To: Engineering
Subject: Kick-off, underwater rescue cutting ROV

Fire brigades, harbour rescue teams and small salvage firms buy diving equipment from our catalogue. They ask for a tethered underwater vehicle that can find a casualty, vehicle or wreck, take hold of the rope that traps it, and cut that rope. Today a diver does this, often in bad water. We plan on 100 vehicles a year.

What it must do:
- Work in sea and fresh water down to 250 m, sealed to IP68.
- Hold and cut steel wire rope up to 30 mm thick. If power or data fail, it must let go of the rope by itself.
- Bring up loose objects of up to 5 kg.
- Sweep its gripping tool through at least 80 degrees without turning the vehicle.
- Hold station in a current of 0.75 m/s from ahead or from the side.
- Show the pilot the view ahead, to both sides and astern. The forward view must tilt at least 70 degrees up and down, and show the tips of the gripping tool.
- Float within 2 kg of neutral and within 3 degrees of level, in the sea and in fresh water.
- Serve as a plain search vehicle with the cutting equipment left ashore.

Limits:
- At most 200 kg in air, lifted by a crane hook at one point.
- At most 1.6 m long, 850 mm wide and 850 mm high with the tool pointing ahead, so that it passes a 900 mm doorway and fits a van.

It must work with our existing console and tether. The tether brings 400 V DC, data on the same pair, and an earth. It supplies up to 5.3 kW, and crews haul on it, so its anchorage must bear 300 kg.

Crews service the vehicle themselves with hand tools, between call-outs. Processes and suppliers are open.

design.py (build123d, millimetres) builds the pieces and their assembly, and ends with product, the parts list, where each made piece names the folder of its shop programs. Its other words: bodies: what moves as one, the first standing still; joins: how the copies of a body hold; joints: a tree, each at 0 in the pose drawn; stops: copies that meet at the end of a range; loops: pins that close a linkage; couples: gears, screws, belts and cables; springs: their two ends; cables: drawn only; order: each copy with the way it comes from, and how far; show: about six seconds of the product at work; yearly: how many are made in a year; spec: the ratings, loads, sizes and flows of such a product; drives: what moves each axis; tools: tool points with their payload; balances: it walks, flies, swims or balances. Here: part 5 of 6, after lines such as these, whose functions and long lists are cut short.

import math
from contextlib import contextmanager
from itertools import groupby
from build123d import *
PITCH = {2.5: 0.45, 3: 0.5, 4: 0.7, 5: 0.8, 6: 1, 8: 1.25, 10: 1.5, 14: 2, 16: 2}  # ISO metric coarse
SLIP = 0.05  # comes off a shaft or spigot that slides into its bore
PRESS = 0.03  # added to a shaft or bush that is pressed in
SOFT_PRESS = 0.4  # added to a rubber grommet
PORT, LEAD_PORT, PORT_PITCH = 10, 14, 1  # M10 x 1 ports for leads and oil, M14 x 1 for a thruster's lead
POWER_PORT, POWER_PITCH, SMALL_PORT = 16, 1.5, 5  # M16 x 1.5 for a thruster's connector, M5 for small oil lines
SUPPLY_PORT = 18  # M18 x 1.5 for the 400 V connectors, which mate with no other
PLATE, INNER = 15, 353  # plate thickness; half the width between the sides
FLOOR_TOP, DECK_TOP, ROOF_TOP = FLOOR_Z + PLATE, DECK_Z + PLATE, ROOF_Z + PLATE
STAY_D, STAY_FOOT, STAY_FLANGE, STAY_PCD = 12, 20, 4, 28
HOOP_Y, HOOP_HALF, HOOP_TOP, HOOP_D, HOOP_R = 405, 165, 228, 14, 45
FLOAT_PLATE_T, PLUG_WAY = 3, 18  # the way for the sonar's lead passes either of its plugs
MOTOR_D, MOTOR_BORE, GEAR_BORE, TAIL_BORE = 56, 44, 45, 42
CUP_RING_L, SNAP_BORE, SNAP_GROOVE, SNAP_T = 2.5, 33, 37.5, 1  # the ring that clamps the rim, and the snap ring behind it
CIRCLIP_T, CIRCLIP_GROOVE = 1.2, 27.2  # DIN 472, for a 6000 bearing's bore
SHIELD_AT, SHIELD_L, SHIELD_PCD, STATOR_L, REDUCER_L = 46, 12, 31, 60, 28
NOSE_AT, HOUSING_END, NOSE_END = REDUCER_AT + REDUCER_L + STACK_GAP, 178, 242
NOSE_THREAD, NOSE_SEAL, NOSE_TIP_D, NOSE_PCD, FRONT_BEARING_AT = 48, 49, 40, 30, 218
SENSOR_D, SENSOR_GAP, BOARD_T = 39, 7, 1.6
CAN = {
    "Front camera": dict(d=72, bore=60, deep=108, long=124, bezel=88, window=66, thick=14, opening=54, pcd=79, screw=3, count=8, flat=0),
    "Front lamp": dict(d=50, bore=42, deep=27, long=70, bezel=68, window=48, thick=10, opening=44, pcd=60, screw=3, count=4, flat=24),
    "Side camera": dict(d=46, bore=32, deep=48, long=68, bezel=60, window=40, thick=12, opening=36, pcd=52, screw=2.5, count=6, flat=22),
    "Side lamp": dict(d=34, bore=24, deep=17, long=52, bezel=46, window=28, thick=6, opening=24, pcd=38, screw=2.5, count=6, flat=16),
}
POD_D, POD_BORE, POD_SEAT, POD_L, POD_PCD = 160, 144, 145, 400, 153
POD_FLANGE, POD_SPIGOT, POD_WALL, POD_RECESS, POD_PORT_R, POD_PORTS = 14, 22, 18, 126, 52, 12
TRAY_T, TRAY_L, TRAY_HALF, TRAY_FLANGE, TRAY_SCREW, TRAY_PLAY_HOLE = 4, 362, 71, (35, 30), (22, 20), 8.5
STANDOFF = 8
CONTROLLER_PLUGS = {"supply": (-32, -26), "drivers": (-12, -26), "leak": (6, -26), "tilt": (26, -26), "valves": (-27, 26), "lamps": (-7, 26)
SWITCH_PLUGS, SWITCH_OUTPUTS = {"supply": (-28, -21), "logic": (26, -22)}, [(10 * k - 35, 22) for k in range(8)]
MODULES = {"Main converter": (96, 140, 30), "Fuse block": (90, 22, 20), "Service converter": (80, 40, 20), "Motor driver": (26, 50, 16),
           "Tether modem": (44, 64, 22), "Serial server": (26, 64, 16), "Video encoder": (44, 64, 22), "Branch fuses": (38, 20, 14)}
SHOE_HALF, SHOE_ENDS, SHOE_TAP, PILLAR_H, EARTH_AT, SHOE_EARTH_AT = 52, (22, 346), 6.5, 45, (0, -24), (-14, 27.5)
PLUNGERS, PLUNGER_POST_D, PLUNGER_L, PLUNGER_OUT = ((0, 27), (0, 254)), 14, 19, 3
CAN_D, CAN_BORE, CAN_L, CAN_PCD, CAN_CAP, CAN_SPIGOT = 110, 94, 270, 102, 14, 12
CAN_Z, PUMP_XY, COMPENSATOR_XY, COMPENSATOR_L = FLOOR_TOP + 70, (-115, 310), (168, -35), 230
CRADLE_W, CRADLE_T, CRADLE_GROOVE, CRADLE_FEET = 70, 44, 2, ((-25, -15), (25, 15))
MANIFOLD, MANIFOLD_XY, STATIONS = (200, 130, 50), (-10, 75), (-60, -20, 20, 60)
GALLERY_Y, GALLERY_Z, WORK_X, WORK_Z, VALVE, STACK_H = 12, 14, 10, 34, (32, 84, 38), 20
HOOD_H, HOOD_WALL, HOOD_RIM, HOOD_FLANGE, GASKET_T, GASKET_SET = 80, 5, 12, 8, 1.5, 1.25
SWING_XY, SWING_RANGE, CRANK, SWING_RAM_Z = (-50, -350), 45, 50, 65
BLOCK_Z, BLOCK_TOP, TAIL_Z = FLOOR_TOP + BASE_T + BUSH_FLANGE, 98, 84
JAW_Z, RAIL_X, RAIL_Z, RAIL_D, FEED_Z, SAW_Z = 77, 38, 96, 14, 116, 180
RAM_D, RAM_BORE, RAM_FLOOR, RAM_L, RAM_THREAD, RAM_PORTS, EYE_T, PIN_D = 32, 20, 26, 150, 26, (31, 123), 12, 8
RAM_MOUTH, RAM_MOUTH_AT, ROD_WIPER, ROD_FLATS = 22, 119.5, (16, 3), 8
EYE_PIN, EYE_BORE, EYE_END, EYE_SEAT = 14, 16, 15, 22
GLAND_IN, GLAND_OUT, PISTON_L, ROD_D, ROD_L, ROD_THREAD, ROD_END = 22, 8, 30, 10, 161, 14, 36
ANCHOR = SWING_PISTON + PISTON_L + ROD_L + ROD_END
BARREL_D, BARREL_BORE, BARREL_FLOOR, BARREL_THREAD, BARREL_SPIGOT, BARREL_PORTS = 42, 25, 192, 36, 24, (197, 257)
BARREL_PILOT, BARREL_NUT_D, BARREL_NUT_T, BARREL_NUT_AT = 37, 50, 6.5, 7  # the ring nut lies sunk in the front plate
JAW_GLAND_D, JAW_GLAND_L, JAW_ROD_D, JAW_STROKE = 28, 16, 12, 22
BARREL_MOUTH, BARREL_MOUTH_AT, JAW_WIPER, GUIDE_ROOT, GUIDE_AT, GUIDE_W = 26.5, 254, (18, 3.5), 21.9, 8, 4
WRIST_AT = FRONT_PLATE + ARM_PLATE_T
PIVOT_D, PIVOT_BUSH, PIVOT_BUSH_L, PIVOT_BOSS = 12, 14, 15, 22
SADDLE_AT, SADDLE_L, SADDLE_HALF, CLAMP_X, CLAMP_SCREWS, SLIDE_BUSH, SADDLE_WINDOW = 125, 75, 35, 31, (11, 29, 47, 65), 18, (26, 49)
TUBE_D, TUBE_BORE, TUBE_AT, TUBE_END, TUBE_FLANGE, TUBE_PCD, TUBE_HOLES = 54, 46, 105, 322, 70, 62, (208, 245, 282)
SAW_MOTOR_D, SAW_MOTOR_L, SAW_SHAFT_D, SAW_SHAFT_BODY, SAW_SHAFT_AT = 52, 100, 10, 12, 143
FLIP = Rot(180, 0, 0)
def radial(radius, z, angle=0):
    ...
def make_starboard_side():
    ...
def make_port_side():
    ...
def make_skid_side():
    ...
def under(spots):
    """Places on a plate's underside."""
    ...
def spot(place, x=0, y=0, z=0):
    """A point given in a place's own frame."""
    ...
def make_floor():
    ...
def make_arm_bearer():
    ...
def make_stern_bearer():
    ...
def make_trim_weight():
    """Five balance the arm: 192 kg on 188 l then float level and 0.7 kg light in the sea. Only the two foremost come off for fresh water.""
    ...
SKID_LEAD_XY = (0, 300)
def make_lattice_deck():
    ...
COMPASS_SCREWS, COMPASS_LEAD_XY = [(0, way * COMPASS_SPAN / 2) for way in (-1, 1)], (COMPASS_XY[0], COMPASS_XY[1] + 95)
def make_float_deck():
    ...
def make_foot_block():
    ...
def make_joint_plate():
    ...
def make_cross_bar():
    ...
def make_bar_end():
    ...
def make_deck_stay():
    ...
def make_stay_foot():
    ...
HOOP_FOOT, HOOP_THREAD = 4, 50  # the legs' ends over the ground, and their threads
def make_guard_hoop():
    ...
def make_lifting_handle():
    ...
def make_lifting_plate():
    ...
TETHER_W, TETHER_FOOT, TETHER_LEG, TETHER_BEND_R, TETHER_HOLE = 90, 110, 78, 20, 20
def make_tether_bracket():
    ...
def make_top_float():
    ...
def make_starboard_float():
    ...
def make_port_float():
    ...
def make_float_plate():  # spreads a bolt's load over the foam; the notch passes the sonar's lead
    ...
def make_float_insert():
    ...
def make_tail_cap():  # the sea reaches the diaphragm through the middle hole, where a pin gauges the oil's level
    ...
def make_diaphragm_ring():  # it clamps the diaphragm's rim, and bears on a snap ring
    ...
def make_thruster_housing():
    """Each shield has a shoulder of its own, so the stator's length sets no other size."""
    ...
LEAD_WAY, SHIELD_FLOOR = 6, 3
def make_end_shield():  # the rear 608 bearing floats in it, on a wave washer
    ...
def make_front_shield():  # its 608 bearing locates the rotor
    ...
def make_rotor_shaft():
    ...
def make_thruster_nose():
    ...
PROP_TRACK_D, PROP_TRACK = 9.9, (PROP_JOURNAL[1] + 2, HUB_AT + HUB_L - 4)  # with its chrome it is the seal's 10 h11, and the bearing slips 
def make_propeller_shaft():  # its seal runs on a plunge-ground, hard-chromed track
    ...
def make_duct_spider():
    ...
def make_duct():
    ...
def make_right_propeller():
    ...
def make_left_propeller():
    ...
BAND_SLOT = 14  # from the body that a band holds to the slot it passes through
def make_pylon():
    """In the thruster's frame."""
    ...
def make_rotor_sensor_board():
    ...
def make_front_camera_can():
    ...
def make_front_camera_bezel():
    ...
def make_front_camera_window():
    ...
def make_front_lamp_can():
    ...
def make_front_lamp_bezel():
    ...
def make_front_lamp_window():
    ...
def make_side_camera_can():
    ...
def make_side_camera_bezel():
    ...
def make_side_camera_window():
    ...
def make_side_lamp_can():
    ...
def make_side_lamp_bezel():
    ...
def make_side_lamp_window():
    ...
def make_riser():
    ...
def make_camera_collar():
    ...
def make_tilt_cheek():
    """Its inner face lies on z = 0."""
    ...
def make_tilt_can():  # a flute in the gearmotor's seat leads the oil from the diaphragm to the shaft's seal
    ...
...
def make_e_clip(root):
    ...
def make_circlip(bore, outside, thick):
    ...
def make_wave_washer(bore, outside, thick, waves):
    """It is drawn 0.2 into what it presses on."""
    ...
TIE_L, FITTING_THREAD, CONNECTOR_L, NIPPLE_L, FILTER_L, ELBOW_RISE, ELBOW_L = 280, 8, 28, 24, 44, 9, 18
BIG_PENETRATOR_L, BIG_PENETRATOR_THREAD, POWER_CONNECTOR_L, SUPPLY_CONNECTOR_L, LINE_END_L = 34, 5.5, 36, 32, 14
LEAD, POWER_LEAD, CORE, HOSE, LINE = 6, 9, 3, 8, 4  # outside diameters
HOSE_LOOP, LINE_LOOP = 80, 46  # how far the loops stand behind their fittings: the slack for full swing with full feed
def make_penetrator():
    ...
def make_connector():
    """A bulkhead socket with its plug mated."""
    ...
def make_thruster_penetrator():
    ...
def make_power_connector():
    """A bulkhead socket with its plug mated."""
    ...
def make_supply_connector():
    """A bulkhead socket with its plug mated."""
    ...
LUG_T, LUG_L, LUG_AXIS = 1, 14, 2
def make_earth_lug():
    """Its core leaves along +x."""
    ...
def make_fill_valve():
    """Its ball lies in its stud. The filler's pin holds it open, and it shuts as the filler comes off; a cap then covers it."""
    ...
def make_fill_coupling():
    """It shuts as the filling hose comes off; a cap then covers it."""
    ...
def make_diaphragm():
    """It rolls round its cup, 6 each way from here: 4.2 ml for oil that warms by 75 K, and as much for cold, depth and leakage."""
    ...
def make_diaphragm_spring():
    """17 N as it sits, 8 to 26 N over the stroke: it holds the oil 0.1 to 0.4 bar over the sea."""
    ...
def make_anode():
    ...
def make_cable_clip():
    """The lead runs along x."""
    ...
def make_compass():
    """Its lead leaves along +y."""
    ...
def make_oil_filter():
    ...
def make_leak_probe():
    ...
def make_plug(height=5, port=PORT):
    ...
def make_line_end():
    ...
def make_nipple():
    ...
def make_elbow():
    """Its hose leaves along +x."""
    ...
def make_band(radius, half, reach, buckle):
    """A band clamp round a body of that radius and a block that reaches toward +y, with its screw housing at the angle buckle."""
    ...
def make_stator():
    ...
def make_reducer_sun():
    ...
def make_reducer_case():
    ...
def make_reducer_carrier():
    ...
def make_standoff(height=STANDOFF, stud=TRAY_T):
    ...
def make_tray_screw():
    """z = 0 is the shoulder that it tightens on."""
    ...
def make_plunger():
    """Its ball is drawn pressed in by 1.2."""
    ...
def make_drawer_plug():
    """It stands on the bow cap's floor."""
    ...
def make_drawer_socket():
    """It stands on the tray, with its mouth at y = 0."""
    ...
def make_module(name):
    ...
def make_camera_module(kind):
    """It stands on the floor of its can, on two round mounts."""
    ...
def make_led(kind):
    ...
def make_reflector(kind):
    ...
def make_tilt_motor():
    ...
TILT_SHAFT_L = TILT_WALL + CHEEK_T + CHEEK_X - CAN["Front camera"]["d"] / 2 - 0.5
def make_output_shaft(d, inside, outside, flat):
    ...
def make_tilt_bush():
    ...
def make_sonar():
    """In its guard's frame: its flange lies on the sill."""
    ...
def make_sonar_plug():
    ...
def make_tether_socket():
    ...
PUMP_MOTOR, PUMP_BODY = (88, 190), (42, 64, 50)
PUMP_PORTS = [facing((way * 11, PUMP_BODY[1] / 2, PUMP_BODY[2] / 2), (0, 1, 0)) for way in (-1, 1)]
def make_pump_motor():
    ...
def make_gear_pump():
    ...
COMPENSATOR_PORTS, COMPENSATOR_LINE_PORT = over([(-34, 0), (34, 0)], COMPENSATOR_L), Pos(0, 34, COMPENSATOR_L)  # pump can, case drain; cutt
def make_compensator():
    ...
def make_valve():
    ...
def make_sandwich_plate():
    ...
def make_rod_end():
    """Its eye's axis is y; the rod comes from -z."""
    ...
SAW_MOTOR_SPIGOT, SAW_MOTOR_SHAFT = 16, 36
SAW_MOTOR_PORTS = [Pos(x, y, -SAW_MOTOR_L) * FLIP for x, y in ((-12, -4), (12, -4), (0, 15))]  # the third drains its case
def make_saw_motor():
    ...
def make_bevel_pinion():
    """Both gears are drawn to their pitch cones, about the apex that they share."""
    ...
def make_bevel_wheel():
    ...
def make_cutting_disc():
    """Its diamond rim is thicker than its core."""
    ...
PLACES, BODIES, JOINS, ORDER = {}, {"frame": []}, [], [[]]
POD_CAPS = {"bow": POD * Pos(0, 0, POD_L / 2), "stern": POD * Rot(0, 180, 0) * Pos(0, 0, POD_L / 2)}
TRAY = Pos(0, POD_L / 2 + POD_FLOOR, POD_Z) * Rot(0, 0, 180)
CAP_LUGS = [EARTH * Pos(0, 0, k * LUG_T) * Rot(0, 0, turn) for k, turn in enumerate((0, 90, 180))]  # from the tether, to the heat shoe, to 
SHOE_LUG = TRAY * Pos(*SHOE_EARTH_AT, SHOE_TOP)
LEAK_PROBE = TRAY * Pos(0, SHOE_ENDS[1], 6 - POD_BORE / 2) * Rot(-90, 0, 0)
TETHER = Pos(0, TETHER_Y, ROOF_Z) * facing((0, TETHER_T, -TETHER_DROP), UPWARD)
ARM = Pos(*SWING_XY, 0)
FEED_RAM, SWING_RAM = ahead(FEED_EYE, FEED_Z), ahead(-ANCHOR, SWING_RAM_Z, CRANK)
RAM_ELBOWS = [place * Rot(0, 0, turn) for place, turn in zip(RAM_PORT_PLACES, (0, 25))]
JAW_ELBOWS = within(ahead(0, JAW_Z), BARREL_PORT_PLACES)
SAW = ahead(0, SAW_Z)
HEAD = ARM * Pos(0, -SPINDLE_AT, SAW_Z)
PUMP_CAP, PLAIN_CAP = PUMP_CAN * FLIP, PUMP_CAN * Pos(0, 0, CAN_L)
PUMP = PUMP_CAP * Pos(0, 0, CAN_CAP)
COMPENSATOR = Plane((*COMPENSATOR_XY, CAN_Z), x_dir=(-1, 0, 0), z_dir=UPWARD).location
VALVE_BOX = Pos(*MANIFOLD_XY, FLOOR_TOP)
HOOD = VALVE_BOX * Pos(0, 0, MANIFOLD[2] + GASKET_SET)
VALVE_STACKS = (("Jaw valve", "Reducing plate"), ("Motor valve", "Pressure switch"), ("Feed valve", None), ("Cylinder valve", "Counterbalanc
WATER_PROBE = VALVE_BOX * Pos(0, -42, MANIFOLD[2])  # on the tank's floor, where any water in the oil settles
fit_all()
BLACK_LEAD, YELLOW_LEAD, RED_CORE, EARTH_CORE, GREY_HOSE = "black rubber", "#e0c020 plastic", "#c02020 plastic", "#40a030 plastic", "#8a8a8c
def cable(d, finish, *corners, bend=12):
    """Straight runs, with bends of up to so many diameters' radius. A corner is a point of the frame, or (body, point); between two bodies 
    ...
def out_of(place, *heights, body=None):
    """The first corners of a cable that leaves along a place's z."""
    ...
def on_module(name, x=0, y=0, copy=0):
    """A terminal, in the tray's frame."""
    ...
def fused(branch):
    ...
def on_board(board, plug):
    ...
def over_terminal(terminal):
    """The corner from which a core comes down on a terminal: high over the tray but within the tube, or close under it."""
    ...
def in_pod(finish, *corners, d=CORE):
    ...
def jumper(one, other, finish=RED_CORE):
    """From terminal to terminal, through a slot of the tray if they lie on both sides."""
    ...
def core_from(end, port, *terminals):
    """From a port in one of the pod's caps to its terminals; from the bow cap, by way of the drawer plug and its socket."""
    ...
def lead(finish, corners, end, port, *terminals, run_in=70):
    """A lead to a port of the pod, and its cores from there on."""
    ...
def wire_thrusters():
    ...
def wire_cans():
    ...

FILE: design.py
def wire_pod():
    converter, fuse, service, modem, server = (lambda x, y, name=name: on_module(name, x, y) for name in ("Main converter", "Fuse block", "Service converter", "Tether modem", "Serial server"))
    plug, driver = lambda name: on_board(0, CONTROLLER_PLUGS[name]), lambda k, x, y: on_module("Motor driver", x, y, k)
    lead(BLACK_LEAD, [*out_of(TETHER * FLIP, 22, 60), (-13, 355, 367)], "stern", 9, converter(10, -52), run_in=62)
    from_lug = lambda lug, *runs: [spot(TRAY.inverse() * lug, LUG_L + run, 0, LUG_AXIS) for run in runs]
    for lug, port in ((CAP_LUGS[0], 9), (CAP_LUGS[2], 8)):
        (x, y, z), start = spot(TRAY.inverse() * POD_CAPS["stern"] * POD_PORT_PLACES[port], z=-POD_WALL), from_lug(lug, 0, 12)
        in_pod(EARTH_CORE, *start, (start[1][0], 15, -38), (x, 15, z), (x, y, z), d=2)
    start, (end, (x, y, z)) = from_lug(CAP_LUGS[1], 0, 7), from_lug(SHOE_LUG, 0, 8)
    in_pod(EARTH_CORE, *start, (x, 15, z), (x, y, z), end, d=2)
    slot_x, slot_y = SKID_LEAD_XY
    pump = out_of(PLAIN_CAP * CAN_CAP_PORTS[1], PUMP_MOTOR[1] + CAN_SPIGOT - CAN_L - CAN_CAP, SUPPLY_CONNECTOR_L, 61)
    lead(BLACK_LEAD, [*pump, (222, 222, 150), (110, 225, 200), (slot_x + 13, slot_y + 10, 235)], "stern", 8, converter(-10, -52), driver(1, -6, 6), run_in=slot_y + 10 - POD_L / 2 - POD_FLANGE)
    valves = [*out_of(HOOD * HOOD_LEAD, -8, CONNECTOR_L, 66), (slot_x, slot_y + 30, 232), (slot_x, slot_y + 30, 460)]
    lead(YELLOW_LEAD, valves, "stern", 3, *[on_board(1, output) for output in SWITCH_OUTPUTS], plug("leak"), run_in=60)
    roof = MANIFOLD[2] + STACK_H + VALVE[2] + 8
    in_hood = lambda finish, *corners: cable(2, finish, *[spot(VALVE_BOX, *corner) for corner in corners], bend=3.5)
    entry, switch = [(*spot(HOOD_LEAD)[:2], z) for z in (MANIFOLD[2] + GASKET_SET + HOOD_H - 8, roof)], [(0, 44, roof), (0, 44, 60), (STATIONS[1] + 10, VALVE[1] / 2 - 7, 60)]
    for x, (_, plate) in zip(STATIONS, VALVE_STACKS):
        top = MANIFOLD[2] + VALVE[2] + (STACK_H if plate else 0)
        in_hood(BLACK_LEAD, *entry, (x, -12, roof), (x, -12, top))
        in_hood(RED_CORE, *(entry if plate else switch[::-1]), (x, -5, roof), (x, -5, top))
    in_hood(RED_CORE, *entry, *switch)
    x, y, z = spot(VALVE_BOX.inverse() * WATER_PROBE, z=3)
    in_hood(RED_CORE, *entry, (x, y, roof), (x, y, z))
    core_from("bow", 9, plug("depth"))
    for x, finish in ((-10, RED_CORE), (10, BLACK_LEAD)):  # 16 mm2
        in_pod(finish, (x, converter(0, MODULES["Main converter"][1] / 2 - 8)[1], SHOE_TOP + 12), (x, fuse(0, -MODULES["Fuse block"][1] / 2)[1], SHOE_TOP + 12), d=7)
    for k in range(6):
        jumper(fuse(8 * k - 20, 0), driver(k, 6, 0))
    probe, (x, y) = spot(TRAY.inverse() * LEAK_PROBE, z=3), TRAY_SLOTS[-1]
    in_pod(RED_CORE, probe, (0, TRAY_L - 4, probe[2]), (0, TRAY_L - 4, -7), (20, y + 20, -7), (x, y - 25, -9), (x, y - 25, 36), over_terminal(plug("leak")), plug("leak"), d=2)
    for one, other in [(fuse(30, 0), service(25, 0)), (converter(-28, 52), modem(10, -18)), (service(0, 0), on_module("Branch fuses", -5, -5)), (service(10, 6), on_module("Branch fuses", 5, -5))]:
        jumper(one, other)
    for board, branch in enumerate(("valves", "lamps"), 1):  # past the plunger post
        one, other = fused(branch), on_board(board, SWITCH_PLUGS["supply"])
        in_pod(RED_CORE, one, over_terminal(one), over_terminal((one[0] - 25, 240, 1)), over_terminal(other), other)
    for one, other in [(fused("video"), on_module("Video encoder", -12, -18)), (service(-10, -8), plug("supply")), (service(0, 8), modem(0, -10)), (modem(0, 0), server(-8, 0))]:
        jumper(one, other)
    bus = [plug("drivers"), *[driver(k, -6, 6) for k in (0, 1, 2, 5, 4, 3)]]
    for one, other in [*zip(bus, bus[1:]), (plug("valves"), on_board(1, SWITCH_PLUGS["logic"])), (plug("lamps"), on_board(2, SWITCH_PLUGS["logic"])), (plug("modem"), server(10, -18)),
                       (on_module("Video encoder"), server(8, 0)), (server(-8, 12), modem(0, 12))]:
        jumper(one, other, BLACK_LEAD)

def lay_hoses():
    nipple = lambda place, end, body=None: out_of(place, NIPPLE_L, end, body=body)
    elbow = lambda place, end, body: out_of(place * radial(0, ELBOW_RISE), ELBOW_L, end, body=body)
    for pump, port, fitting, stand_off in zip(PUMP_PORTS, (TANK_OUTLET, GALLERY_PORTS[0]), (NIPPLE_L, FILTER_L), (56, 74)):
        start, end = nipple(PUMP * pump, 80), out_of(VALVE_BOX * port, stand_off, fitting)
        cable(HOSE, GREY_HOSE, *start, (end[0][0], 150, end[0][2]), *end)
    tank, drain = [nipple(COMPENSATOR * port, 51)[::-1] for port in COMPENSATOR_PORTS]
    cable(HOSE, GREY_HOSE, *nipple(PLAIN_CAP * CAN_CAP_PORTS[0], 61), *tank)
    # From starboard to port: jaws, cutter, feed and swing. Each pair arches over the valve box, and hangs free down to the arm.
    on_arm = lambda x, y, z: ("arm", spot(ARM, x, y, z))
    jaws = [[*elbow(place, 100, "arm"), on_arm(side * 64, -85, 68), on_arm(side * 66, -45, 84), on_arm(side * 60, -20, 105)] for place, side in zip(JAW_ELBOWS, (1, -1))]
    *cutter, case = [nipple(SAW * Pos(0, 0, TUBE_AT) * place, 30, "saddle") for place in SAW_MOTOR_PORTS]
    feed = [[*elbow(FEED_RAM * place, run, "arm"), on_arm(*end)] for place, run, end in zip(RAM_ELBOWS, (30, 45), ((24, 140, 135), (30, 60, 150)))]
    swing = [elbow(SWING_RAM * place, 45, "swing barrel") for place in RAM_ELBOWS]
    swing = [[*swing[0][:1], ("swing barrel", spot(ARM, CRANK + 23.5, ANCHOR + 20, SWING_RAM_Z)), ("swing barrel", spot(ARM, CRANK + 23.5, ANCHOR + 30, 120))],
             [*swing[1], ("swing barrel", spot(ARM, CRANK + 45, ANCHOR - 45, 115))]]
    high = 204
    for port, user in zip(WORK_PORTS, [*jaws[::-1], *cutter, *feed[::-1], *swing]):
        x, y, z = spot(VALVE_BOX * port, z=NIPPLE_L)
        cable(HOSE, BLACK_LEAD if user in jaws else GREY_HOSE, *user, (x, 40, high), (x, y + HOSE_LOOP, high), (x, y + HOSE_LOOP, z), (x, y, z))
    # The motor's case drain and the head's oil line go to the compensator; the line runs inside the drive tube until it is behind the jaws.
    x, y, _ = drain[0]
    cable(HOSE, GREY_HOSE, *case, (x, 40, high + 10), (x, y, high + 10), *drain)
    end, way = out_of(COMPENSATOR * COMPENSATOR_LINE_PORT, LINE_END_L + LINE_LOOP, LINE_END_L), LINE_WAY * Pos(0, 0, -TUBE_D / 2)
    line = [*out_of(HEAD * HEAD_OIL_PORT, LINE_END_L, 35, body="saddle"), *out_of(SAW * way, 9, TUBE_BORE / 2, TUBE_D / 2, 45, body="saddle"), ("saddle", spot(SAW, 45, 4, 20))]
    x, y, _ = end[0]
    cable(LINE, BLACK_LEAD, *line, (x, 0, high + 10), (x, y, high + 10), *end)


wire_thrusters()
wire_cans()
wire_pod()
lay_hoses()


def copies(piece, part):
    return [place * part for place in PLACES[piece]]


if __name__ == "__main__":
    assembly = Compound(children=[
        *copies("Floor", make_floor()),  # Floor
        *copies("Arm bearer", make_arm_bearer()),  # Arm bearer
        *copies("Stern bearer", make_stern_bearer()),  # Stern bearer
        *copies("Trim weight", make_trim_weight()),  # Trim weight
        *copies("Guard hoop", make_guard_hoop()),  # Guard hoop
        *copies("Cradle", make_cradle()),  # Cradle
        *copies("Pump can", make_pump_can()),  # Pump can
        *copies("Pump cap", make_pump_cap()),  # Pump cap
        *copies("Can cap", make_can_cap()),  # Can cap
        *copies("Manifold", make_manifold()),  # Manifold
        *copies("Hood gasket", make_hood_gasket()),  # Hood gasket
        *copies("Valve hood", make_valve_hood()),  # Valve hood
        *copies("Swing base", make_swing_base()),  # Swing base
        *copies("Anchor post", make_anchor_post()),  # Anchor post
        *copies("Swing sleeve", make_swing_sleeve()),  # Swing sleeve
        *copies("Swing bush", make_swing_bush()),  # Swing bush
        *copies("Mid plate", make_mid_plate()),  # Mid plate
        *copies("Rail", make_rail()),  # Rail
        *copies("Cutter saddle", make_cutter_saddle()),  # Cutter saddle
        *copies("Slide bush", make_slide_bush()),  # Slide bush
        *copies("Jaw barrel", make_jaw_barrel()),  # Jaw barrel
        *copies("Front plate", make_front_plate()),  # Front plate
        *copies("Barrel nut", make_barrel_nut()),  # Barrel nut
        *copies("Jaw piston", make_jaw_piston()),  # Jaw piston
        *copies("Jaw spring", make_jaw_spring()),  # Jaw spring
        *copies("Jaw gland", make_jaw_gland()),  # Jaw gland
        *copies("Ram barrel", make_ram_barrel()),  # Ram barrel
        *copies("Ram piston", make_ram_piston()),  # Ram piston
        *copies("Ram rod", make_ram_rod()),  # Ram rod
        *copies("Ram gland", make_ram_gland()),  # Ram gland
        *copies("Swing block", make_swing_block()),  # Swing block
        *copies("Fork", make_fork()),  # Fork
        *copies("Wrist flange", make_wrist_flange()),  # Wrist flange
        *copies("Crosshead", make_crosshead()),  # Crosshead
        *copies("Jaw link", make_jaw_link()),  # Jaw link
        *copies("Starboard jaw", make_starboard_jaw()),  # Starboard jaw
        *copies("Starboard pad", make_starboard_pad()),  # Starboard pad
        *copies("Port jaw", make_port_jaw()),  # Port jaw
        *copies("Port pad", make_port_pad()),  # Port pad
        *copies("Cutter head", make_cutter_head()),  # Cutter head
        *copies("Spindle cap", make_spindle_cap()),  # Spindle cap
        *copies("Spindle", make_spindle()),  # Spindle
        *copies("Drive shaft", make_drive_shaft()),  # Drive shaft
        *copies("Disc nut", make_disc_nut()),  # Disc nut
        *copies("Coupling", make_coupling()),  # Coupling
        *copies("Drive tube", make_drive_tube()),  # Drive tube
        *copies("Saddle cap", make_saddle_cap()),  # Saddle cap
        *copies("King pin", make_king_pin()),  # King pin
        *copies("Starboard float", make_starboard_float()),  # Starboard float
        *copies("Float insert", make_float_insert()),  # Float insert
        *copies("Skid side", make_skid_side()),  # Skid side
        *copies("Foot block", make_foot_block()),  # Foot block
        *copies("Joint plate", make_joint_plate()),  # Joint plate
        *copies("Port float", make_port_float()),  # Port float
        *copies("Cross bar", make_cross_bar()),  # Cross bar
        *copies("Bar end", make_bar_end()),  # Bar end
        *copies("Lattice deck", make_lattice_deck()),  # Lattice deck
        *copies("Stay foot", make_stay_foot()),  # Stay foot
        *copies("Deck stay", make_deck_stay()),  # Deck stay
        *copies("Pod saddle", make_pod_saddle()),  # Pod saddle
        *copies("Pod tube", make_pod_tube()),  # Pod tube
        *copies("Pod cap", make_pod_cap()),  # Pod cap
        *copies("Stern cap", make_stern_cap()),  # Stern cap
        *copies("Pod tray", make_pod_tray()),  # Pod tray
        *copies("Heat shoe", make_heat_shoe()),  # Heat shoe
        *copies("Plunger post", make_plunger_post()),  # Plunger post
        *copies("Controller board", make_controller_board()),  # Controller board
        *copies("Switch board", make_switch_board()),  # Switch board
        *copies("Float deck", make_float_deck()),  # Float deck
        *copies("Front lamp can", make_front_lamp_can()),  # Front lamp can
        *copies("Front lamp bezel", make_front_lamp_bezel()),  # Front lamp bezel
        *copies("Riser", make_riser()),  # Riser
        *copies("Side camera can", make_side_camera_can()),  # Side camera can
        *copies("Side camera window", make_side_camera_window()),  # Side camera window
        *copies("Side camera bezel", make_side_camera_bezel()),  # Side camera bezel
        *copies("Side lamp can", make_side_lamp_can()),  # Side lamp can
        *copies("Side lamp bezel", make_side_lamp_bezel()),  # Side lamp bezel
        *copies("Front camera can", make_front_camera_can()),  # Front camera can
        *copies("Front camera bezel", make_front_camera_bezel()),  # Front camera bezel
        *copies("Camera collar", make_camera_collar()),  # Camera collar
        *copies("Tilt cheek", make_tilt_cheek()),  # Tilt cheek
        *copies("Tilt can", make_tilt_can()),  # Tilt can
        *copies("Tail cap", make_tail_cap()),  # Tail cap
        *copies("Diaphragm ring", make_diaphragm_ring()),  # Diaphragm ring
        *copies("Tether bracket", make_tether_bracket()),  # Tether bracket
        *copies("Thruster housing", make_thruster_housing()),  # Thruster housing
        *copies("End shield", make_end_shield()),  # End shield
        *copies("Front shield", make_front_shield()),  # Front shield
        *copies("Rotor sensor board", make_rotor_sensor_board()),  # Rotor sensor board
        *copies("Rotor shaft", make_rotor_shaft()),  # Rotor shaft
        *copies("Thruster nose", make_thruster_nose()),  # Thruster nose
        *copies("Propeller shaft", make_propeller_shaft()),  # Propeller shaft
        *copies("Duct spider", make_duct_spider()),  # Duct spider
        *copies("Left propeller", make_left_propeller()),  # Left propeller
        *copies("Duct", make_duct()),  # Duct
        *copies("Pylon", make_pylon()),  # Pylon
        *copies("Right propeller", make_right_propeller()),  # Right propeller
        *copies("Lifting plate", make_lifting_plate()),  # Lifting plate
        *copies("Lifting handle", make_lifting_handle()),  # Lifting handle
        *copies("Starboard side", make_starboard_side()),  # Starboard side
        *copies("Port side", make_port_side()),  # Port side
        *copies("Top float", make_top_float()),  # Top float
        *copies("Float plate", make_float_plate()),  # Float plate
        *copies("Sonar guard", make_sonar_guard()),  # Sonar guard
        *copies("Hoop nut", make_nut(HOOP_D)),  # Hoop nut
        *copies("Pump motor", make_pump_motor()),  # Pump motor
        *copies("Pump motor shaft", make_output_shaft(12, 39.8, 39, 16)),  # Pump motor shaft
        *copies("Gear pump", make_gear_pump()),  # Gear pump
        *copies("Hose nipple", make_nipple()),  # Hose nipple
        *copies("Connector", make_connector()),  # Connector
        *copies("Power connector", make_power_connector()),  # Power connector
        *copies("Supply inlet", make_supply_connector()),  # Supply inlet
        *copies("Supply outlet", make_supply_connector()),  # Supply outlet
        *copies("Anode", make_anode()),  # Anode
        *copies("Line end", make_line_end()),  # Line end
        *copies("Compensator", make_compensator()),  # Compensator
        *copies("Can band", make_band(CAN_D / 2, CRADLE_W / 2, CAN_Z - FLOOR_TOP - CRADLE_GROOVE, -90)),  # Can band
        *copies("Cylinder valve", make_valve()),  # Cylinder valve
        *copies("Jaw valve", make_valve()),  # Jaw valve
        *copies("Motor valve", make_valve()),  # Motor valve
        *copies("Feed valve", make_valve()),  # Feed valve
        *copies("Counterbalance plate", make_sandwich_plate()),  # Counterbalance plate
        *copies("Reducing plate", make_sandwich_plate()),  # Reducing plate
        *copies("Pressure switch", make_sandwich_plate()),  # Pressure switch
        *copies("Blanking plug", make_plug()),  # Blanking plug
        *copies("Large plug", make_plug(5, POWER_PORT)),  # Large plug
        *copies("Oil filter", make_oil_filter()),  # Oil filter
        *copies("Eye bush", make_ring(EYE_PIN, EYE_BORE + PRESS, 10)),  # Eye bush
        *copies("Wiper 10x16", make_wiper(ROD_D - SLIP, *ROD_WIPER)),  # Wiper 10x16
        *copies("Wiper 12x18", make_wiper(JAW_ROD_D - SLIP, *JAW_WIPER)),  # Wiper 12x18
        *copies("Guide ring", make_ring(GUIDE_ROOT, BARREL_BORE - 0.04, GUIDE_W)),  # Guide ring
        *copies("Hose elbow", make_elbow()),  # Hose elbow
        *copies("Restrictor elbow", make_elbow()),  # Restrictor elbow
        *copies("Large washer", make_ring(*WASHER["large"])),  # Large washer
        *copies("Pivot bush", make_ring(PIVOT_D + SLIP, PIVOT_BUSH + PRESS, PIVOT_BUSH_L)),  # Pivot bush
        *copies("Bevel wheel", make_bevel_wheel()),  # Bevel wheel
        *copies("Bevel pinion", make_bevel_pinion()),  # Bevel pinion
        *copies("Circlip", make_circlip(21.6, CIRCLIP_GROOVE, CIRCLIP_T)),  # Circlip
        *copies("Line grommet", make_ring(LINE, LINE_WAY_D + SOFT_PRESS, (TUBE_D - TUBE_BORE) / 2)),  # Line grommet
        *copies("Cutting disc", make_cutting_disc()),  # Cutting disc
        *copies("Cutter motor", make_saw_motor()),  # Cutter motor
        *copies("Cutter motor shaft", make_output_shaft(SAW_SHAFT_D - 0.02, 29.8, SAW_MOTOR_SHAFT, 15)),  # Cutter motor shaft
        *copies("Rod end", make_rod_end()),  # Rod end
        *copies("Earth lug", make_earth_lug()),  # Earth lug
        *copies("Main converter", make_module("Main converter")),  # Main converter
        *copies("Fuse block", make_module("Fuse block")),  # Fuse block
        *copies("Branch fuses", make_module("Branch fuses")),  # Branch fuses
        *copies("Service converter", make_module("Service converter")),  # Service converter
        *copies("Motor driver", make_module("Motor driver")),  # Motor driver
        *copies("Tether modem", make_module("Tether modem")),  # Tether modem
        *copies("Serial server", make_module("Serial server")),  # Serial server
        *copies("Video encoder", make_module("Video encoder")),  # Video encoder
        *copies("Leak probe", make_leak_probe()),  # Leak probe
        *copies("Standoff", make_standoff()),  # Standoff
        *copies("Pillar", make_standoff(PILLAR_H, 5)),  # Pillar
        *copies("Tray screw", make_tray_screw()),  # Tray screw
        *copies("Spring plunger", make_plunger()),  # Spring plunger
        *copies("Drawer socket", make_drawer_socket()),  # Drawer socket
        *copies("Drawer plug", make_drawer_plug()),  # Drawer plug
        *copies("Depth sensor", make_plug(16)),  # Depth sensor
        *copies("Vacuum plug", make_plug(12, POWER_PORT)),  # Vacuum plug
        *copies("Front lamp LED", make_led("Front lamp")),  # Front lamp LED
        *copies("Front lamp reflector", make_reflector("Front lamp")),  # Front lamp reflector
        *copies("Front lamp window", make_front_lamp_window()),  # Front lamp window
        *copies("Penetrator", make_penetrator()),  # Penetrator
        *copies("Thruster penetrator", make_thruster_penetrator()),  # Thruster penetrator
        *copies("Side camera module", make_camera_module("Side camera")),  # Side camera module
        *copies("Side lamp LED", make_led("Side lamp")),  # Side lamp LED
        *copies("Side lamp reflector", make_reflector("Side lamp")),  # Side lamp reflector
        *copies("Side lamp window", make_side_lamp_window()),  # Side lamp window
        *copies("Front camera module", make_camera_module("Front camera")),  # Front camera module
        *copies("Front camera window", make_front_camera_window()),  # Front camera window
        *copies("Tilt bush", make_tilt_bush()),  # Tilt bush
        *copies("Tilt gearmotor", make_tilt_motor()),  # Tilt gearmotor
        *copies("Tilt gearmotor shaft", make_output_shaft(PIN_D - 0.02, 11.8, TILT_SHAFT_L, 8)),  # Tilt gearmotor shaft
        *copies("Diaphragm", make_diaphragm()),  # Diaphragm
        *copies("Diaphragm spring", make_diaphragm_spring()),  # Diaphragm spring
        *copies("Snap ring", make_circlip(SNAP_BORE, SNAP_GROOVE, SNAP_T)),  # Snap ring
        *copies("Fill valve", make_fill_valve()),  # Fill valve
        *copies("Fill coupling", make_fill_coupling()),  # Fill coupling
        *copies("Bleed screw M5", make_button_screw(SMALL_PORT, 6)),  # Bleed screw M5
        *copies("Bleed screw M3", make_button_screw(HEAD_BLEED_D, 6)),  # Bleed screw M3
        *copies("Compass", make_compass()),  # Compass
        *copies("Cable clip", make_cable_clip()),  # Cable clip
        *copies("Deck grommet", make_ring(LEAD, PLUG_WAY + SOFT_PRESS, PLATE)),  # Deck grommet
        *copies("Tether socket", make_tether_socket()),  # Tether socket
        *copies("Socket nut", make_nut(20)),  # Socket nut
        *copies("Lead bush", make_ring(4.8, LEAD_WAY + SOFT_PRESS, 10)),  # Lead bush
        *copies("Board spacer", make_ring(2.7, 5, SENSOR_GAP)),  # Board spacer
        *copies("Rotor", make_ring(12 + SLIP, 24, STATOR_L - 4)),  # Rotor
        *copies("Sensor magnet", make_pin(6, 3)),  # Sensor magnet
        *copies("Stator", make_stator()),  # Stator
        *copies("Reducer sun", make_reducer_sun()),  # Reducer sun
        *copies("Reducer carrier", make_reducer_carrier()),  # Reducer carrier
        *copies("Reducer case", make_reducer_case()),  # Reducer case
        *copies("Bearing wave washer", make_wave_washer(17.4, 21.7, 0.2, 3)),  # Bearing wave washer
        *copies("Reducer wave washer", make_wave_washer(37, 44.5, 0.4, 4)),  # Reducer wave washer
        *copies("Thruster band", make_band(MOTOR_D / 2, PLATE / 2, MOTOR_D / 2 + BAND_SLOT, -90)),  # Thruster band
        *copies("Tie rod", make_tie_rod()),  # Tie rod
        *copies("Sonar", make_sonar()),  # Sonar
        *copies("Sonar plug", make_sonar_plug()),  # Sonar plug
        *copies("Button screw M3x12", make_button_screw(3, 12)),  # Button screw M3x12
        *copies("Button screw M4x12", make_button_screw(4, 12)),  # Button screw M4x12
        *copies("Cap screw M2.5x8", make_cap_screw(2.5, 8)),  # Cap screw M2.5x8
        *copies("Cap screw M2.5x12", make_cap_screw(2.5, 12)),  # Cap screw M2.5x12
        *copies("Cap screw M2.5x16", make_cap_screw(2.5, 16)),  # Cap screw M2.5x16
        *copies("Cap screw M3x6", make_cap_screw(3, 6)),  # Cap screw M3x6
        *copies("Cap screw M3x8", make_cap_screw(3, 8)),  # Cap screw M3x8
        *copies("Cap screw M3x10", make_cap_screw(3, 10)),  # Cap screw M3x10
        *copies("Cap screw M3x12", make_cap_screw(3, 12)),  # Cap screw M3x12
        *copies("Cap screw M3x14", make_cap_screw(3, 14)),  # Cap screw M3x14
        *copies("Cap screw M4x12", make_cap_screw(4, 12)),  # Cap screw M4x12
        *copies("Cap screw M4x16", make_cap_screw(4, 16)),  # Cap screw M4x16
        *copies("Cap screw M4x22", make_cap_screw(4, 22)),  # Cap screw M4x22
        *copies("Cap screw M4x25", make_cap_screw(4, 25)),  # Cap screw M4x25
        *copies("Cap screw M4x45", make_cap_screw(4, 45)),  # Cap screw M4x45
        *copies("Cap screw M4x65", make_cap_screw(4, 65)),  # Cap screw M4x65
        *copies("Cap screw M5x8", make_cap_screw(5, 8)),  # Cap screw M5x8
        *copies("Cap screw M5x12", make_cap_screw(5, 12)),  # Cap screw M5x12
        *copies("Cap screw M5x16", make_cap_screw(5, 16)),  # Cap screw M5x16
        *copies("Cap screw M5x20", make_cap_screw(5, 20)),  # Cap screw M5x20
        *copies("Cap screw M5x25", make_cap_screw(5, 25)),  # Cap screw M5x25
        *copies("Cap screw M5x35", make_cap_screw(5, 35)),  # Cap screw M5x35
        *copies("Cap screw M6x25", make_cap_screw(6, 25)),  # Cap screw M6x25
        *copies("Cap screw M6x30", make_cap_screw(6, 30)),  # Cap screw M6x30
        *copies("Cap screw M6x35", make_cap_screw(6, 35)),  # Cap screw M6x35
        *copies("Cap screw M6x60", make_cap_screw(6, 60)),  # Cap screw M6x60
        *copies("Cap screw M8x12", make_cap_screw(8, 12)),  # Cap screw M8x12
        *copies("Cap screw M8x30", make_cap_screw(8, 30)),  # Cap screw M8x30
        *copies("Cap screw M8x140", make_cap_screw(8, 140)),  # Cap screw M8x140
        *copies("Dowel 3x20", make_pin(3, 20)),  # Dowel 3x20
        *copies("Dowel 5x16", make_pin(5, 16)),  # Dowel 5x16
        *copies("Dowel 8x20", make_pin(8, 20)),  # Dowel 8x20
        *copies("Dowel 8x32", make_pin(8, 32)),  # Dowel 8x32
        *copies("Dowel 8x35", make_pin(8, 35)),  # Dowel 8x35
        *copies("E-clip 5", make_e_clip(5)),  # E-clip 5
        *copies("E-clip 8", make_e_clip(8)),  # E-clip 8
        *copies("Inner ring 608", make_inner_ring(608)),  # Inner ring 608
        *copies("Inner ring 626", make_inner_ring(626)),  # Inner ring 626
        *copies("Inner ring 6000", make_inner_ring(6000)),  # Inner ring 6000
        *copies("Inner ring 6001", make_inner_ring(6001)),  # Inner ring 6001
        *copies("Lip seal 8x16", make_lip_seal(8, 16)),  # Lip seal 8x16
        *copies("Lip seal 10x19", make_lip_seal(PROP_TRACK_D, 19)),  # Lip seal 10x19
        *copies("Lip seal 12x22", make_lip_seal(12, 22)),  # Lip seal 12x22
        *copies("Lip seal 12x26", make_lip_seal(12, 26)),  # Lip seal 12x26
        *copies("Lock nut M6", make_nut(6)),  # Lock nut M6
        *copies("Lock nut M8", make_nut(8)),  # Lock nut M8
        *copies("Lock nut M10", make_nut(10)),  # Lock nut M10
        *copies("O-ring 6x2", make_o_ring(6, 2)),  # O-ring 6x2
        *copies("O-ring 9.5x2", make_o_ring(9.5, 2)),  # O-ring 9.5x2
        *copies("O-ring 11.5x2", make_o_ring(11.5, 2)),  # O-ring 11.5x2
        *copies("O-ring 16.5x2", make_o_ring(16.5, 2)),  # O-ring 16.5x2
        *copies("O-ring 19x2", make_o_ring(19, 2)),  # O-ring 19x2
        *copies("O-ring 21.5x2", make_o_ring(21.5, 2)),  # O-ring 21.5x2
        *copies("O-ring 24x2", make_o_ring(24, 2)),  # O-ring 24x2
        *copies("O-ring 25x2", make_o_ring(25, 2)),  # O-ring 25x2
        *copies("O-ring 28x2", make_o_ring(28, 2)),  # O-ring 28x2
        *copies("O-ring 39x2", make_o_ring(39, 2)),  # O-ring 39x2
        *copies("O-ring 40x2", make_o_ring(40, 2)),  # O-ring 40x2
        *copies("O-ring 46x2", make_o_ring(46, 2)),  # O-ring 46x2
        *copies("O-ring 48x2", make_o_ring(48, 2)),  # O-ring 48x2
        *copies("O-ring 66x2", make_o_ring(66, 2)),  # O-ring 66x2
        *copies("O-ring 92x2", make_o_ring(92, 2)),  # O-ring 92x2
        *copies("O-ring 139.4x3.55", make_o_ring(139.4, 3.55)),  # O-ring 139.4x3.55
        *copies("Outer ring 608", make_outer_ring(608)),  # Outer ring 608
        *copies("Outer ring 626", make_outer_ring(626)),  # Outer ring 626
        *copies("Outer ring 6000", make_outer_ring(6000)),  # Outer ring 6000
        *copies("Outer ring 6001", make_outer_ring(6001)),  # Outer ring 6001
        *copies("Set screw M4x8", make_set_screw(4, 8)),  # Set screw M4x8
        *copies("Set screw M5x8", make_set_screw(5, 8)),  # Set screw M5x8
        *copies("Shoulder screw 8x35", make_shoulder_screw(PIN_D, 35)),  # Shoulder screw 8x35
        *copies("Shoulder screw 12x50", make_shoulder_screw(PIVOT_D, 50)),  # Shoulder screw 12x50
        *copies("Sunk screw M4x16", make_sunk_screw(4, 16)),  # Sunk screw M4x16
        *copies("Sunk screw M5x20", make_sunk_screw(5, 20)),  # Sunk screw M5x20
        *copies("Sunk screw M5x25", make_sunk_screw(5, 25)),  # Sunk screw M5x25
        *copies("Sunk screw M5x35", make_sunk_screw(5, 35)),  # Sunk screw M5x35
        *copies("Sunk screw M6x20", make_sunk_screw(6, 20)),  # Sunk screw M6x20
        *copies("Sunk screw M6x25", make_sunk_screw(6, 25)),  # Sunk screw M6x25
        *copies("Sunk screw M6x30", make_sunk_screw(6, 30)),  # Sunk screw M6x30
        *copies("Sunk screw M6x40", make_sunk_screw(6, 40)),  # Sunk screw M6x40
        *copies("Sunk screw M8x25", make_sunk_screw(8, 25)),  # Sunk screw M8x25
        *copies("Washer M6", make_ring(*WASHER[6])),  # Washer M6
        *copies("Washer M8", make_ring(*WASHER[8])),  # Washer M8
        *copies("Washer M10", make_ring(*WASHER[10])),  # Washer M10
        *copies("Washer M14", make_ring(*WASHER[14])),  # Washer M14
    ])


# ---------------------------------------------------------------- the product

def thread(male, d, pitch, start, end):
    return {"male": male, "d": d, "pitch": pitch, "from": list(start), "to": list(end)}


def along_z(male, d, start, end, pitch=None):
    return thread(male, d, pitch or PITCH[d], (0, 0, start), (0, 0, end))


def tapped(places, d, depth, pitch=None):
    return [thread(False, d, pitch or PITCH[d], spot(place), spot(place, z=-depth)) for place in places]


def made(material, finish, *names, **words):
    return {name: {"folder": name.lower().replace(" ", "_"), "material": material, "finish": finish, **words} for name in names}


def bought(name, what, finish, material, grams, *threads):
    return {name: {"bought": what, "finish": finish, "material": material, "grams": grams, **({"threads": list(threads)} if threads else {})}}


def standard(name):
    """A4-70 stainless screws, nuts, washers and cold-drawn pins, bearings and clips that run in oil, and NBR rings, by their standards."""
    kind, size = name.rsplit(" ", 1)
    codes = {"Cap screw": "ISO4762", "Sunk screw": "ISO10642", "Button screw": "ISO7380", "Set screw": "ISO4026", "Lock nut": "ISO7040", "Washer": "ISO7089", "Dowel": "ISO2338",
             "E-clip": "DIN6799", "Inner ring": "BEARING", "Outer ring": "BEARING", "O-ring": "ORING"}
    finish, material = {"ORING": ("black rubber", "rubber NBR"), "BEARING": ("steel", "bearing steel 100Cr6"), "DIN6799": ("steel", "spring steel")}.get(codes[kind], (STEEL, STAINLESS))
    return {"bought": f"{codes[kind]} {size}", "finish": finish, "material": material}


ALUMINIUM, STAINLESS, BRONZE, ACETAL = "aluminium 6061-T6", "stainless steel 316", "phosphor bronze", "acetal (POM)"
BLACK, BLACK_PAINT, DARK, YELLOW, STEEL = "#1c1c1e plastic", "#1c1c1e paint", "#303234 paint", "#e8bc08 paint", "stainless steel"
ANODISED_BLACK, ANODISED_GREY = "#1e1e20 anodised", "#77797c anodised"
REDUCER, BEVELS = "planetary reducer 4:1, 45 x 28, 5 N m", "bevel reducer set 2:1, module 1, 18 and 36 teeth"

THRUSTER_MOTOR, TILT_MOTOR = "frameless brushless motor 44 x 60, 48 V 550 W, 7000 rpm, 0.7 N m", "open, oil-immersed self-locking servo gear motor 36 x 62, 12 V 6 W, 600:1, with position feedback"
SAW_MOTOR, PUMP_DRIVE = "hydraulic piston motor 1 cc with case drain, 160 bar, 6000 rpm", "oil-immersed brushless motor 88 x 190 with its driver, 400 V 1.5 kW, 3000 rpm"
PORT_THREAD, LARGE_THREAD = along_z(True, PORT, 0, -FITTING_THREAD, PORT_PITCH), along_z(True, POWER_PORT, 0, -FITTING_THREAD, POWER_PITCH)
SUPPLY_THREAD = along_z(True, SUPPLY_PORT, 0, -12, POWER_PITCH)
SUPPLY_PAIR = "keyed wet-mate bulkhead connector M18 x 1.5 with face seal and moulded plug for a 9 mm lead, 600 V 15 A, 2 poles, a leading earth and a data pair"
LED_BASE = "on an aluminium base, with its current regulator and thermal fold-back from 65 C"  # the lamps dim themselves out of the water
DRAWER_PAIR = "blind-mate drawer connector with floating guides, 6 contacts of 30 A and 48 for signals"

PIECES = {
    **made("HDPE", BLACK, "Starboard side", "Port side", "Skid side", "Floor", "Lattice deck", "Float deck", "Foot block", "Pylon", "Pod saddle", "Cradle"),
    **made("foam", YELLOW, "Top float", "Starboard float", "Port float"),
    **made(ACETAL, BLACK, "Duct", "Riser", "Sonar guard"),
    **made("PA12", "#ecc410 plastic", "Right propeller", "Left propeller"),
    **made("acrylic", "clear", "Side camera window"),
    **made("rubber NBR", "black rubber", "Hood gasket"),
    **made("FR4", "green", "Controller board", "Switch board", "Rotor sensor board"),
    **made("aluminium 5052-H32", "aluminium", "Pod tray"),
    **made(STAINLESS, YELLOW, "Joint plate"),
    **made(ALUMINIUM, "aluminium", "End shield", "Front shield", "Heat shoe", "Diaphragm ring"),
    **made(ALUMINIUM, "aluminium", "Plunger post", threads=[along_z(True, 5, -1.2, -TRAY_T), along_z(False, 10, PLUNGER_POST_H, PLUNGER_POST_H - PLUNGER_L - 2)]),
    **made(ALUMINIUM, ANODISED_BLACK, "Pod tube", "Pod cap", "Stern cap", "Camera collar", "Tilt cheek", "Tilt can", "Spindle cap", "Valve hood", "Arm bearer", "Mid plate", "Front plate", "Wrist flange"),
    **made(ALUMINIUM, ANODISED_GREY, "Cutter head", *[f"{kind} {part}" for kind in CAN for part in ("can", "bezel")]),
    **made(STAINLESS, BLACK_PAINT, "Cross bar", "Bar end", "Duct spider"),
    **made(STAINLESS, BLACK_PAINT, "Deck stay", threads=[along_z(True, 6, -2, -9)]),
    **made(STAINLESS, DARK, "Thruster housing", threads=[along_z(False, NOSE_THREAD, NOSE_AT + 11, NOSE_AT, 1.5)]),
    **made(STAINLESS, DARK, "Thruster nose", threads=[along_z(True, NOSE_THREAD, NOSE_AT + 8, NOSE_AT, 1.5)]),
    **made(STAINLESS, STEEL, "Lifting handle", "Lifting plate", "Tether bracket", "Float insert", "Rotor shaft", "Propeller shaft", "Manifold", "Swing base", "Swing sleeve", "Anchor post",
           "Stern bearer", "Trim weight", "Float plate", "Rail", "Saddle cap", "Drive tube", "Coupling", "Drive shaft", "Jaw piston", "Crosshead"),
    **made(STAINLESS, STEEL, "Guard hoop", threads=[thread(True, HOOP_D, PITCH[HOOP_D], (x, 0, HOOP_THREAD), (x, 0, 0)) for x in (-HOOP_HALF, HOOP_HALF)]),
    **made(STAINLESS, STEEL, "Stay foot", threads=[along_z(False, 6, STAY_FOOT, 0)]),
    **made(STAINLESS, STEEL, "King pin", threads=[along_z(True, 16, 4, KING_THREAD_L)]),
    **made(STAINLESS, STEEL, "Ram rod", threads=[along_z(True, 8, -2.5, -ROD_THREAD), along_z(True, 8, ROD_L + 2.5, ROD_L + ROD_THREAD)]),
    **made(STAINLESS, STEEL, "Cutter saddle", threads=tapped([Pos(0, FEED_Z - SAW_Z, 0) * FLIP], 8, SADDLE_WINDOW[0])),
    **made(STAINLESS, STEEL, "Spindle", threads=[along_z(True, 10, DISC_BOTTOM - 2, DISC_BOTTOM - NUT_T)]),
    **made(STAINLESS, STEEL, "Disc nut", threads=[along_z(False, 10, 0, -NUT_T)]),
    **made(STAINLESS, DARK, "Tail cap", "Pump can", "Can cap", "Pump cap"),
    **made(STAINLESS, DARK, "Swing block", threads=tapped([Pos(0, 0, BLOCK_Z) * FLIP], 16, KING_THREAD_L + 4)),
    **made(STAINLESS, DARK, "Ram barrel", threads=[along_z(False, RAM_THREAD, RAM_L, RAM_L - 12, 1.5)]),
    **made(STAINLESS, DARK, "Jaw barrel", threads=[along_z(True, BARREL_THREAD, BARREL_THREAD_AT, WRIST_AT - 0.5, 1.5)]),
    **made(STAINLESS, STEEL, "Barrel nut", threads=[along_z(False, BARREL_THREAD, 0, BARREL_NUT_T, 1.5)]),
    **made("spring steel", "steel", "Jaw spring"),
    **made(STAINLESS, "#55575a paint", "Fork", "Starboard jaw", "Port jaw"),
    **made("stainless steel 420", "#55575a paint", "Starboard pad", "Port pad"),
    **made(BRONZE, "bronze", "Swing bush", "Slide bush", "Jaw gland"),
    **made(BRONZE, "#55575a paint", "Jaw link"),
    **made(BRONZE, "bronze", "Ram piston", threads=[along_z(False, 8, PISTON_L, PISTON_L - ROD_THREAD - 2)]),
    **made(BRONZE, "bronze", "Ram gland", threads=[along_z(True, RAM_THREAD, -3, -10, 1.5)]),
    **bought("Stator", THRUSTER_MOTOR, "copper", "electrical steel M270-35A", 420),
    **bought("Rotor", THRUSTER_MOTOR, "blackened steel", "steel C45", 140),
    **bought("Reducer sun", REDUCER, "steel", "steel C45", 5),
    **bought("Reducer carrier", REDUCER, "steel", "steel C45", 130),
    **bought("Reducer case", REDUCER, "blackened steel", "steel C45", 135),
    **bought("Bevel pinion", BEVELS, "steel", "case-hardening steel 16MnCr5", 12),
    **bought("Bevel wheel", BEVELS, "steel", "case-hardening steel 16MnCr5", 55),
    **bought("Tilt gearmotor", TILT_MOTOR, "steel", "steel C45", 300),
    **bought("Tilt gearmotor shaft", TILT_MOTOR, "steel", STAINLESS, 17),
    **bought("Cutter motor", SAW_MOTOR, DARK, "cast iron", 1500, *tapped([Pos(0, 0, -TUBE_AT) * place * Pos(0, 0, -4) for place in MOTOR_SCREWS], 4, 9), *tapped(SAW_MOTOR_PORTS, PORT, 12, PORT_PITCH)),
    **bought("Cutter motor shaft", SAW_MOTOR, "steel", STAINLESS, 40),
    **bought("Pump motor", PUMP_DRIVE, "steel", "steel C45", 7300, *tapped([Pos(0, 0, -CAN_CAP) * place for place in PUMP_MOTOR_SCREWS], 5, 12)),
    **bought("Pump motor shaft", PUMP_DRIVE, "steel", "steel C45", 70),
    **bought("Gear pump", "gear pump 2 cc with 120 bar relief valve and return port, primed through its pilot", DARK, "cast iron", 900, *tapped(PUMP_PORTS, PORT, 12, PORT_PITCH)),
    **bought("Compensator", "spring compensator 1.2 l, 0.5 bar, 110 x 230", DARK, STAINLESS, 5500, *tapped(COMPENSATOR_PORTS, PORT, 14, PORT_PITCH), *tapped([COMPENSATOR_LINE_PORT], SMALL_PORT, 8)),
    **bought("Cylinder valve", "4/3 solenoid valve NG3 with its seals and a 0.3 mm restrictor in P, A and B to tank at centre, 24 V 12 W", "blackened steel", "steel C45", 560),
    **bought("Jaw valve", "leak-free 4/3 solenoid seat valve NG3 with its seals and a 0.3 mm restrictor in P, A and B to tank without current, 24 V 12 W", "blackened steel", "steel C45", 560),
    **bought("Motor valve", "4/3 solenoid valve NG3 with its seals, A and B to tank at centre, 24 V 12 W", "blackened steel", "steel C45", 560),
    **bought("Feed valve", "4/3 pressure-reducing solenoid valve NG3 with its seals, 5 bar, 24 V 12 W", "blackened steel", "steel C45", 560),
    **bought("Counterbalance plate", "NG3 sandwich plate with two counterbalance valves that relieve at 120 bar, make-up checks and its seals", "blackened steel", "steel C45", 300),
    **bought("Reducing plate", "NG3 sandwich plate with an 80 bar reducing valve and a poppet check in P, and its seals", "blackened steel", "steel C45", 300),
    **bought("Pressure switch", "NG3 sandwich plate with a pressure switch in A and its seals, opens at 90 bar, 24 V 2 A", "blackened steel", "steel C45", 300),
    **bought("Oil filter", "in-line pressure filter 25 um with hose end, M10 x 1", STEEL, STAINLESS, 70, PORT_THREAD),
    **bought("Cutting disc", "diamond cutting disc 125 x 20", "#1f8a5c paint", "spring steel", 132),
    **bought("Rod end", "rod end M8 female, 8 mm eye, PTFE lined", STEEL, STAINLESS, 50, along_z(False, 8, -ROD_END, ROD_THREAD + 3 - ROD_END)),
    **bought("Hose nipple", "hose end M10 x 1 with bonded seal", STEEL, STAINLESS, 25, along_z(True, PORT, 0, -8, PORT_PITCH)),
    **bought("Hose elbow", "adjustable hose elbow M5, stud 4 long, with bonded seal, 2.5 mm bore", "brass", "brass CW617N", 16, along_z(True, SMALL_PORT, 0, -4)),
    **bought("Restrictor elbow", "adjustable hose elbow M5, stud 4 long, with bonded seal and 0.3 mm restrictor", "brass", "brass CW617N", 16, along_z(True, SMALL_PORT, 0, -4)),
    **bought("Line end", "tube fitting M5 for a 4 mm line, with face seal", STEEL, STAINLESS, 4, along_z(True, SMALL_PORT, 0, -4)),
    **bought("Line grommet", "cable grommet 8 x 4 x 4", "black rubber", "rubber NBR", 0.2),
    **bought("Wiper 10x16", "rod wiper 10 x 16 x 3", "black rubber", "rubber NBR", 0.4),
    **bought("Wiper 12x18", "rod wiper 12 x 18 x 3.5", "black rubber", "rubber NBR", 0.5),
    **bought("Guide ring", "split piston guide ring 25 x 21.9 x 4", "white plastic", ACETAL, 0.6),
    **bought("Circlip", "circlip DIN 472 for a 26 bore, 1.2 thick", "steel", "spring steel", 1.9),
    **bought("Snap ring", "plain snap ring for a 36 bore, 37.5 x 33 x 1", "steel", "spring steel", 1.8),
    **bought("Bearing wave washer", "wave washer for a 608 bearing, 21.7 x 17.4 x 0.2, free height 1.8, 15 N at 1", "steel", "spring steel", 0.2),
    **bought("Reducer wave washer", "wave washer 44.5 x 37 x 0.4, free height 2.2, 110 N at 1", "steel", "spring steel", 1.5),
    **bought("Anode", "zinc button anode 24 x 12", "zinc", "zinc", 32),
    **bought("Penetrator", "cable penetrator M10 x 1 with face seal and cord grip", STEEL, STAINLESS, 16, PORT_THREAD),
    **bought("Thruster penetrator", "cable penetrator M14 x 1 with face seal and cord grip, for a 9 mm lead", STEEL, STAINLESS, 45, along_z(True, LEAD_PORT, 0, -BIG_PENETRATOR_THREAD, PORT_PITCH)),
    **bought("Power connector", "keyed wet-mate bulkhead connector M16 x 1.5 with face seal and moulded plug, 300 V, 3 contacts of 30 A and 9 for screened pairs", "black rubber", STAINLESS, 70,
             along_z(True, POWER_PORT, 0, -12, POWER_PITCH)),
    **bought("Drawer plug", DRAWER_PAIR, BLACK, "PBT-GF30", 50),
    **bought("Drawer socket", DRAWER_PAIR, BLACK, "PBT-GF30", 45),
    **bought("Connector", "keyed wet-mate bulkhead connector M10 x 1 with face seal and moulded plug, 60 V 3 A, 12 contacts, coded for its unit", "black rubber", STAINLESS, 26, PORT_THREAD),
    **bought("Supply inlet", f"{SUPPLY_PAIR}, pins in the bulkhead", "black rubber", STAINLESS, 80, SUPPLY_THREAD),
    **bought("Supply outlet", f"{SUPPLY_PAIR}, sockets in the bulkhead", "black rubber", STAINLESS, 80, SUPPLY_THREAD),
    **bought("Diaphragm", "rolling diaphragm for a 32 bore, with its piston, stroke 12", "black rubber", "rubber NBR", 3),
    **bought("Diaphragm spring", "conical compression spring 1.4 x 13 to 25, free length 24", STEEL, STAINLESS, 3),
    **bought("Fill valve", "self-sealing oil fill valve M5 with face seal and sealing cap", STEEL, STAINLESS, 2, along_z(True, SMALL_PORT, 0, -7)),
    **bought("Fill coupling", "self-sealing flat-face oil coupling M10 x 1 with face seal and sealing cap", STEEL, STAINLESS, 28, PORT_THREAD),
    **bought("Bleed screw M5", "slotted-thread bleed screw M5 x 6 with an O-ring under its head", STEEL, STAINLESS, 2, along_z(True, SMALL_PORT, 0, -6)),
    **bought("Bleed screw M3", "slotted-thread bleed screw M3 x 6 with an O-ring under its head", STEEL, STAINLESS, 0.5, along_z(True, HEAD_BLEED_D, 0, -6)),
    **bought("Cable clip", "screw-down cable clip for a 6 mm lead", BLACK, "PA6", 2),
    **bought("Deck grommet", "split cable grommet 18 x 6 x 15", "black rubber", "rubber NBR", 4),
    **bought("Eye bush", "wrapped bronze bush 14 x 16 x 10", "bronze", BRONZE, 4),
    **bought("Pivot bush", "PTFE-lined wrapped bronze bush 12 x 14 x 15", "bronze", BRONZE, 5),
    **bought("Earth lug", "ring terminal M5 for 1.5 mm2", "copper", "copper", 1),
    **bought("Leak probe", "leak probe with two contacts", "green", "FR4", 0.7),
    **bought("Front camera window", "toughened glass disc 66 x 14", "clear", "glass", 120),
    **bought("Front lamp window", "toughened glass disc 48 x 10", "clear", "glass", 44),
    **bought("Side lamp window", "toughened glass disc 28 x 6", "clear", "glass", 9),
    **bought("Blanking plug", "plug M10 x 1 with face seal", STEEL, STAINLESS, 11, PORT_THREAD),
    **bought("Large plug", "plug M16 x 1.5 with face seal", STEEL, STAINLESS, 26, LARGE_THREAD),
    **bought("Vacuum plug", "vacuum test plug M16 x 1.5", STEEL, STAINLESS, 42, LARGE_THREAD),
    **bought("Depth sensor", "pressure sensor 50 bar, M10 x 1, 5 V I2C", STEEL, STAINLESS, 22, PORT_THREAD),
    **bought("Tether socket", "tether socket with strain relief, 400 V 15 A, 300 kg", STEEL, STAINLESS, 220, along_z(True, TETHER_HOLE, 0, -22, 1.5)),
    **bought("Thruster band", "band clamp 12 wide, 50 to 70, black", BLACK, STAINLESS, 19),
    **bought("Can band", "band clamp 12 wide, 120 to 140", STEEL, STAINLESS, 32),
    **bought("Tilt bush", "flanged polymer bush 8 x 10 x 11", "#d8d0a0 plastic", ACETAL, 1),
    **bought("Lead bush", "cable grommet 6 x 4.8 x 10", "black rubber", "rubber NBR", 0.1),
    **bought("Board spacer", "spacer 5 x 2.7 x 7", "white plastic", "PA6", 0.2),
    **bought("Standoff", "hexagon standoff M3 x 8, male and female", "brass", "brass C360", 2, along_z(True, 3, 0, -TRAY_T), along_z(False, 3, STANDOFF, STANDOFF - 6)),
    **bought("Pillar", "hexagon standoff M3 x 45, male and female", "brass", "brass C360", 10, along_z(True, 3, 0, -5), along_z(False, 3, PILLAR_H, PILLAR_H - 6.5)),
    **bought("Tray screw", "shoulder screw M5, shoulder 7 x 4.1", STEEL, STAINLESS, 4, along_z(True, 5, 0, -7)),
    **bought("Spring plunger", "ball spring plunger M10, 25 to 45 N, with a polyamide ball", STEEL, STAINLESS, 8, along_z(True, 10, 1.7, 1.7 - PLUNGER_L)),
    **bought("Large washer", "large washer ISO 7093 M8", STEEL, STAINLESS, 6),
    **bought("Sonar", "scanning sonar 46 x 68 with flange, 24 V 4 W, RS-485", BLACK, ACETAL, 280, *tapped([BOOT], 8, 7, PORT_PITCH)),
    **bought("Sonar plug", "keyed underwater plug M8 x 1, moulded on its lead", "black rubber", "rubber NBR", 12, along_z(True, 8, 0, -6, PORT_PITCH)),
    **bought("Compass", "potted tilt-compensated compass with its lead, 12 V 0.5 W, CAN", BLACK, ACETAL, 85, *tapped(under(COMPASS_SCREWS), 5, 8)),
    **bought("Front camera module", "HD block camera, 20x zoom, 12 V 4 W, on its mounts", BLACK, "ABS", 260),
    **bought("Side camera module", "700-line analogue camera, 12 V 1 W, on its mounts", BLACK, "ABS", 35),
    **bought("Front lamp LED", f"LED module 24 V 50 W {LED_BASE}", "#f0e020 plastic", ALUMINIUM, 12),
    **bought("Side lamp LED", f"LED module 24 V 15 W {LED_BASE}", "#f0e020 plastic", ALUMINIUM, 4),
    **bought("Front lamp reflector", "reflector 42, 60 degrees", "chrome", ALUMINIUM, 12),
    **bought("Side lamp reflector", "reflector 24, 60 degrees", "chrome", ALUMINIUM, 3),
    **bought("Main converter", "isolated converter 400 V to 48 V, 3.6 kW, fused, cooled through its base plate", "aluminium", ALUMINIUM, 1100),
    **bought("Fuse block", "fuse block 58 V 100 A with seven blade fuses: six of 25 A, one of 10 A", BLACK, "PBT-GF30", 60),
    **bought("Branch fuses", "module of five current-limiting electronic fuses: 0.5, 2.5 and 7 A on 24 V, 0.25 and 1.5 A on 12 V", BLACK, "PBT-GF30", 14),
    **bought("Service converter", "converter 48 V to 24 V 10 A and 12 V 4 A", "aluminium", ALUMINIUM, 130),
    **bought("Motor driver", "brushless motor driver 48 V 25 A with RS-422 encoder input and CAN, cooled through its base plate", "#2050a0 paint", ALUMINIUM, 45),
    **bought("Tether modem", "power-line Ethernet modem, 12 V 3 W", BLACK, "ABS", 70),
    **bought("Serial server", "serial-to-Ethernet server with UART, RS-485 and a two-port switch, 12 V 2 W", BLACK, "ABS", 35),
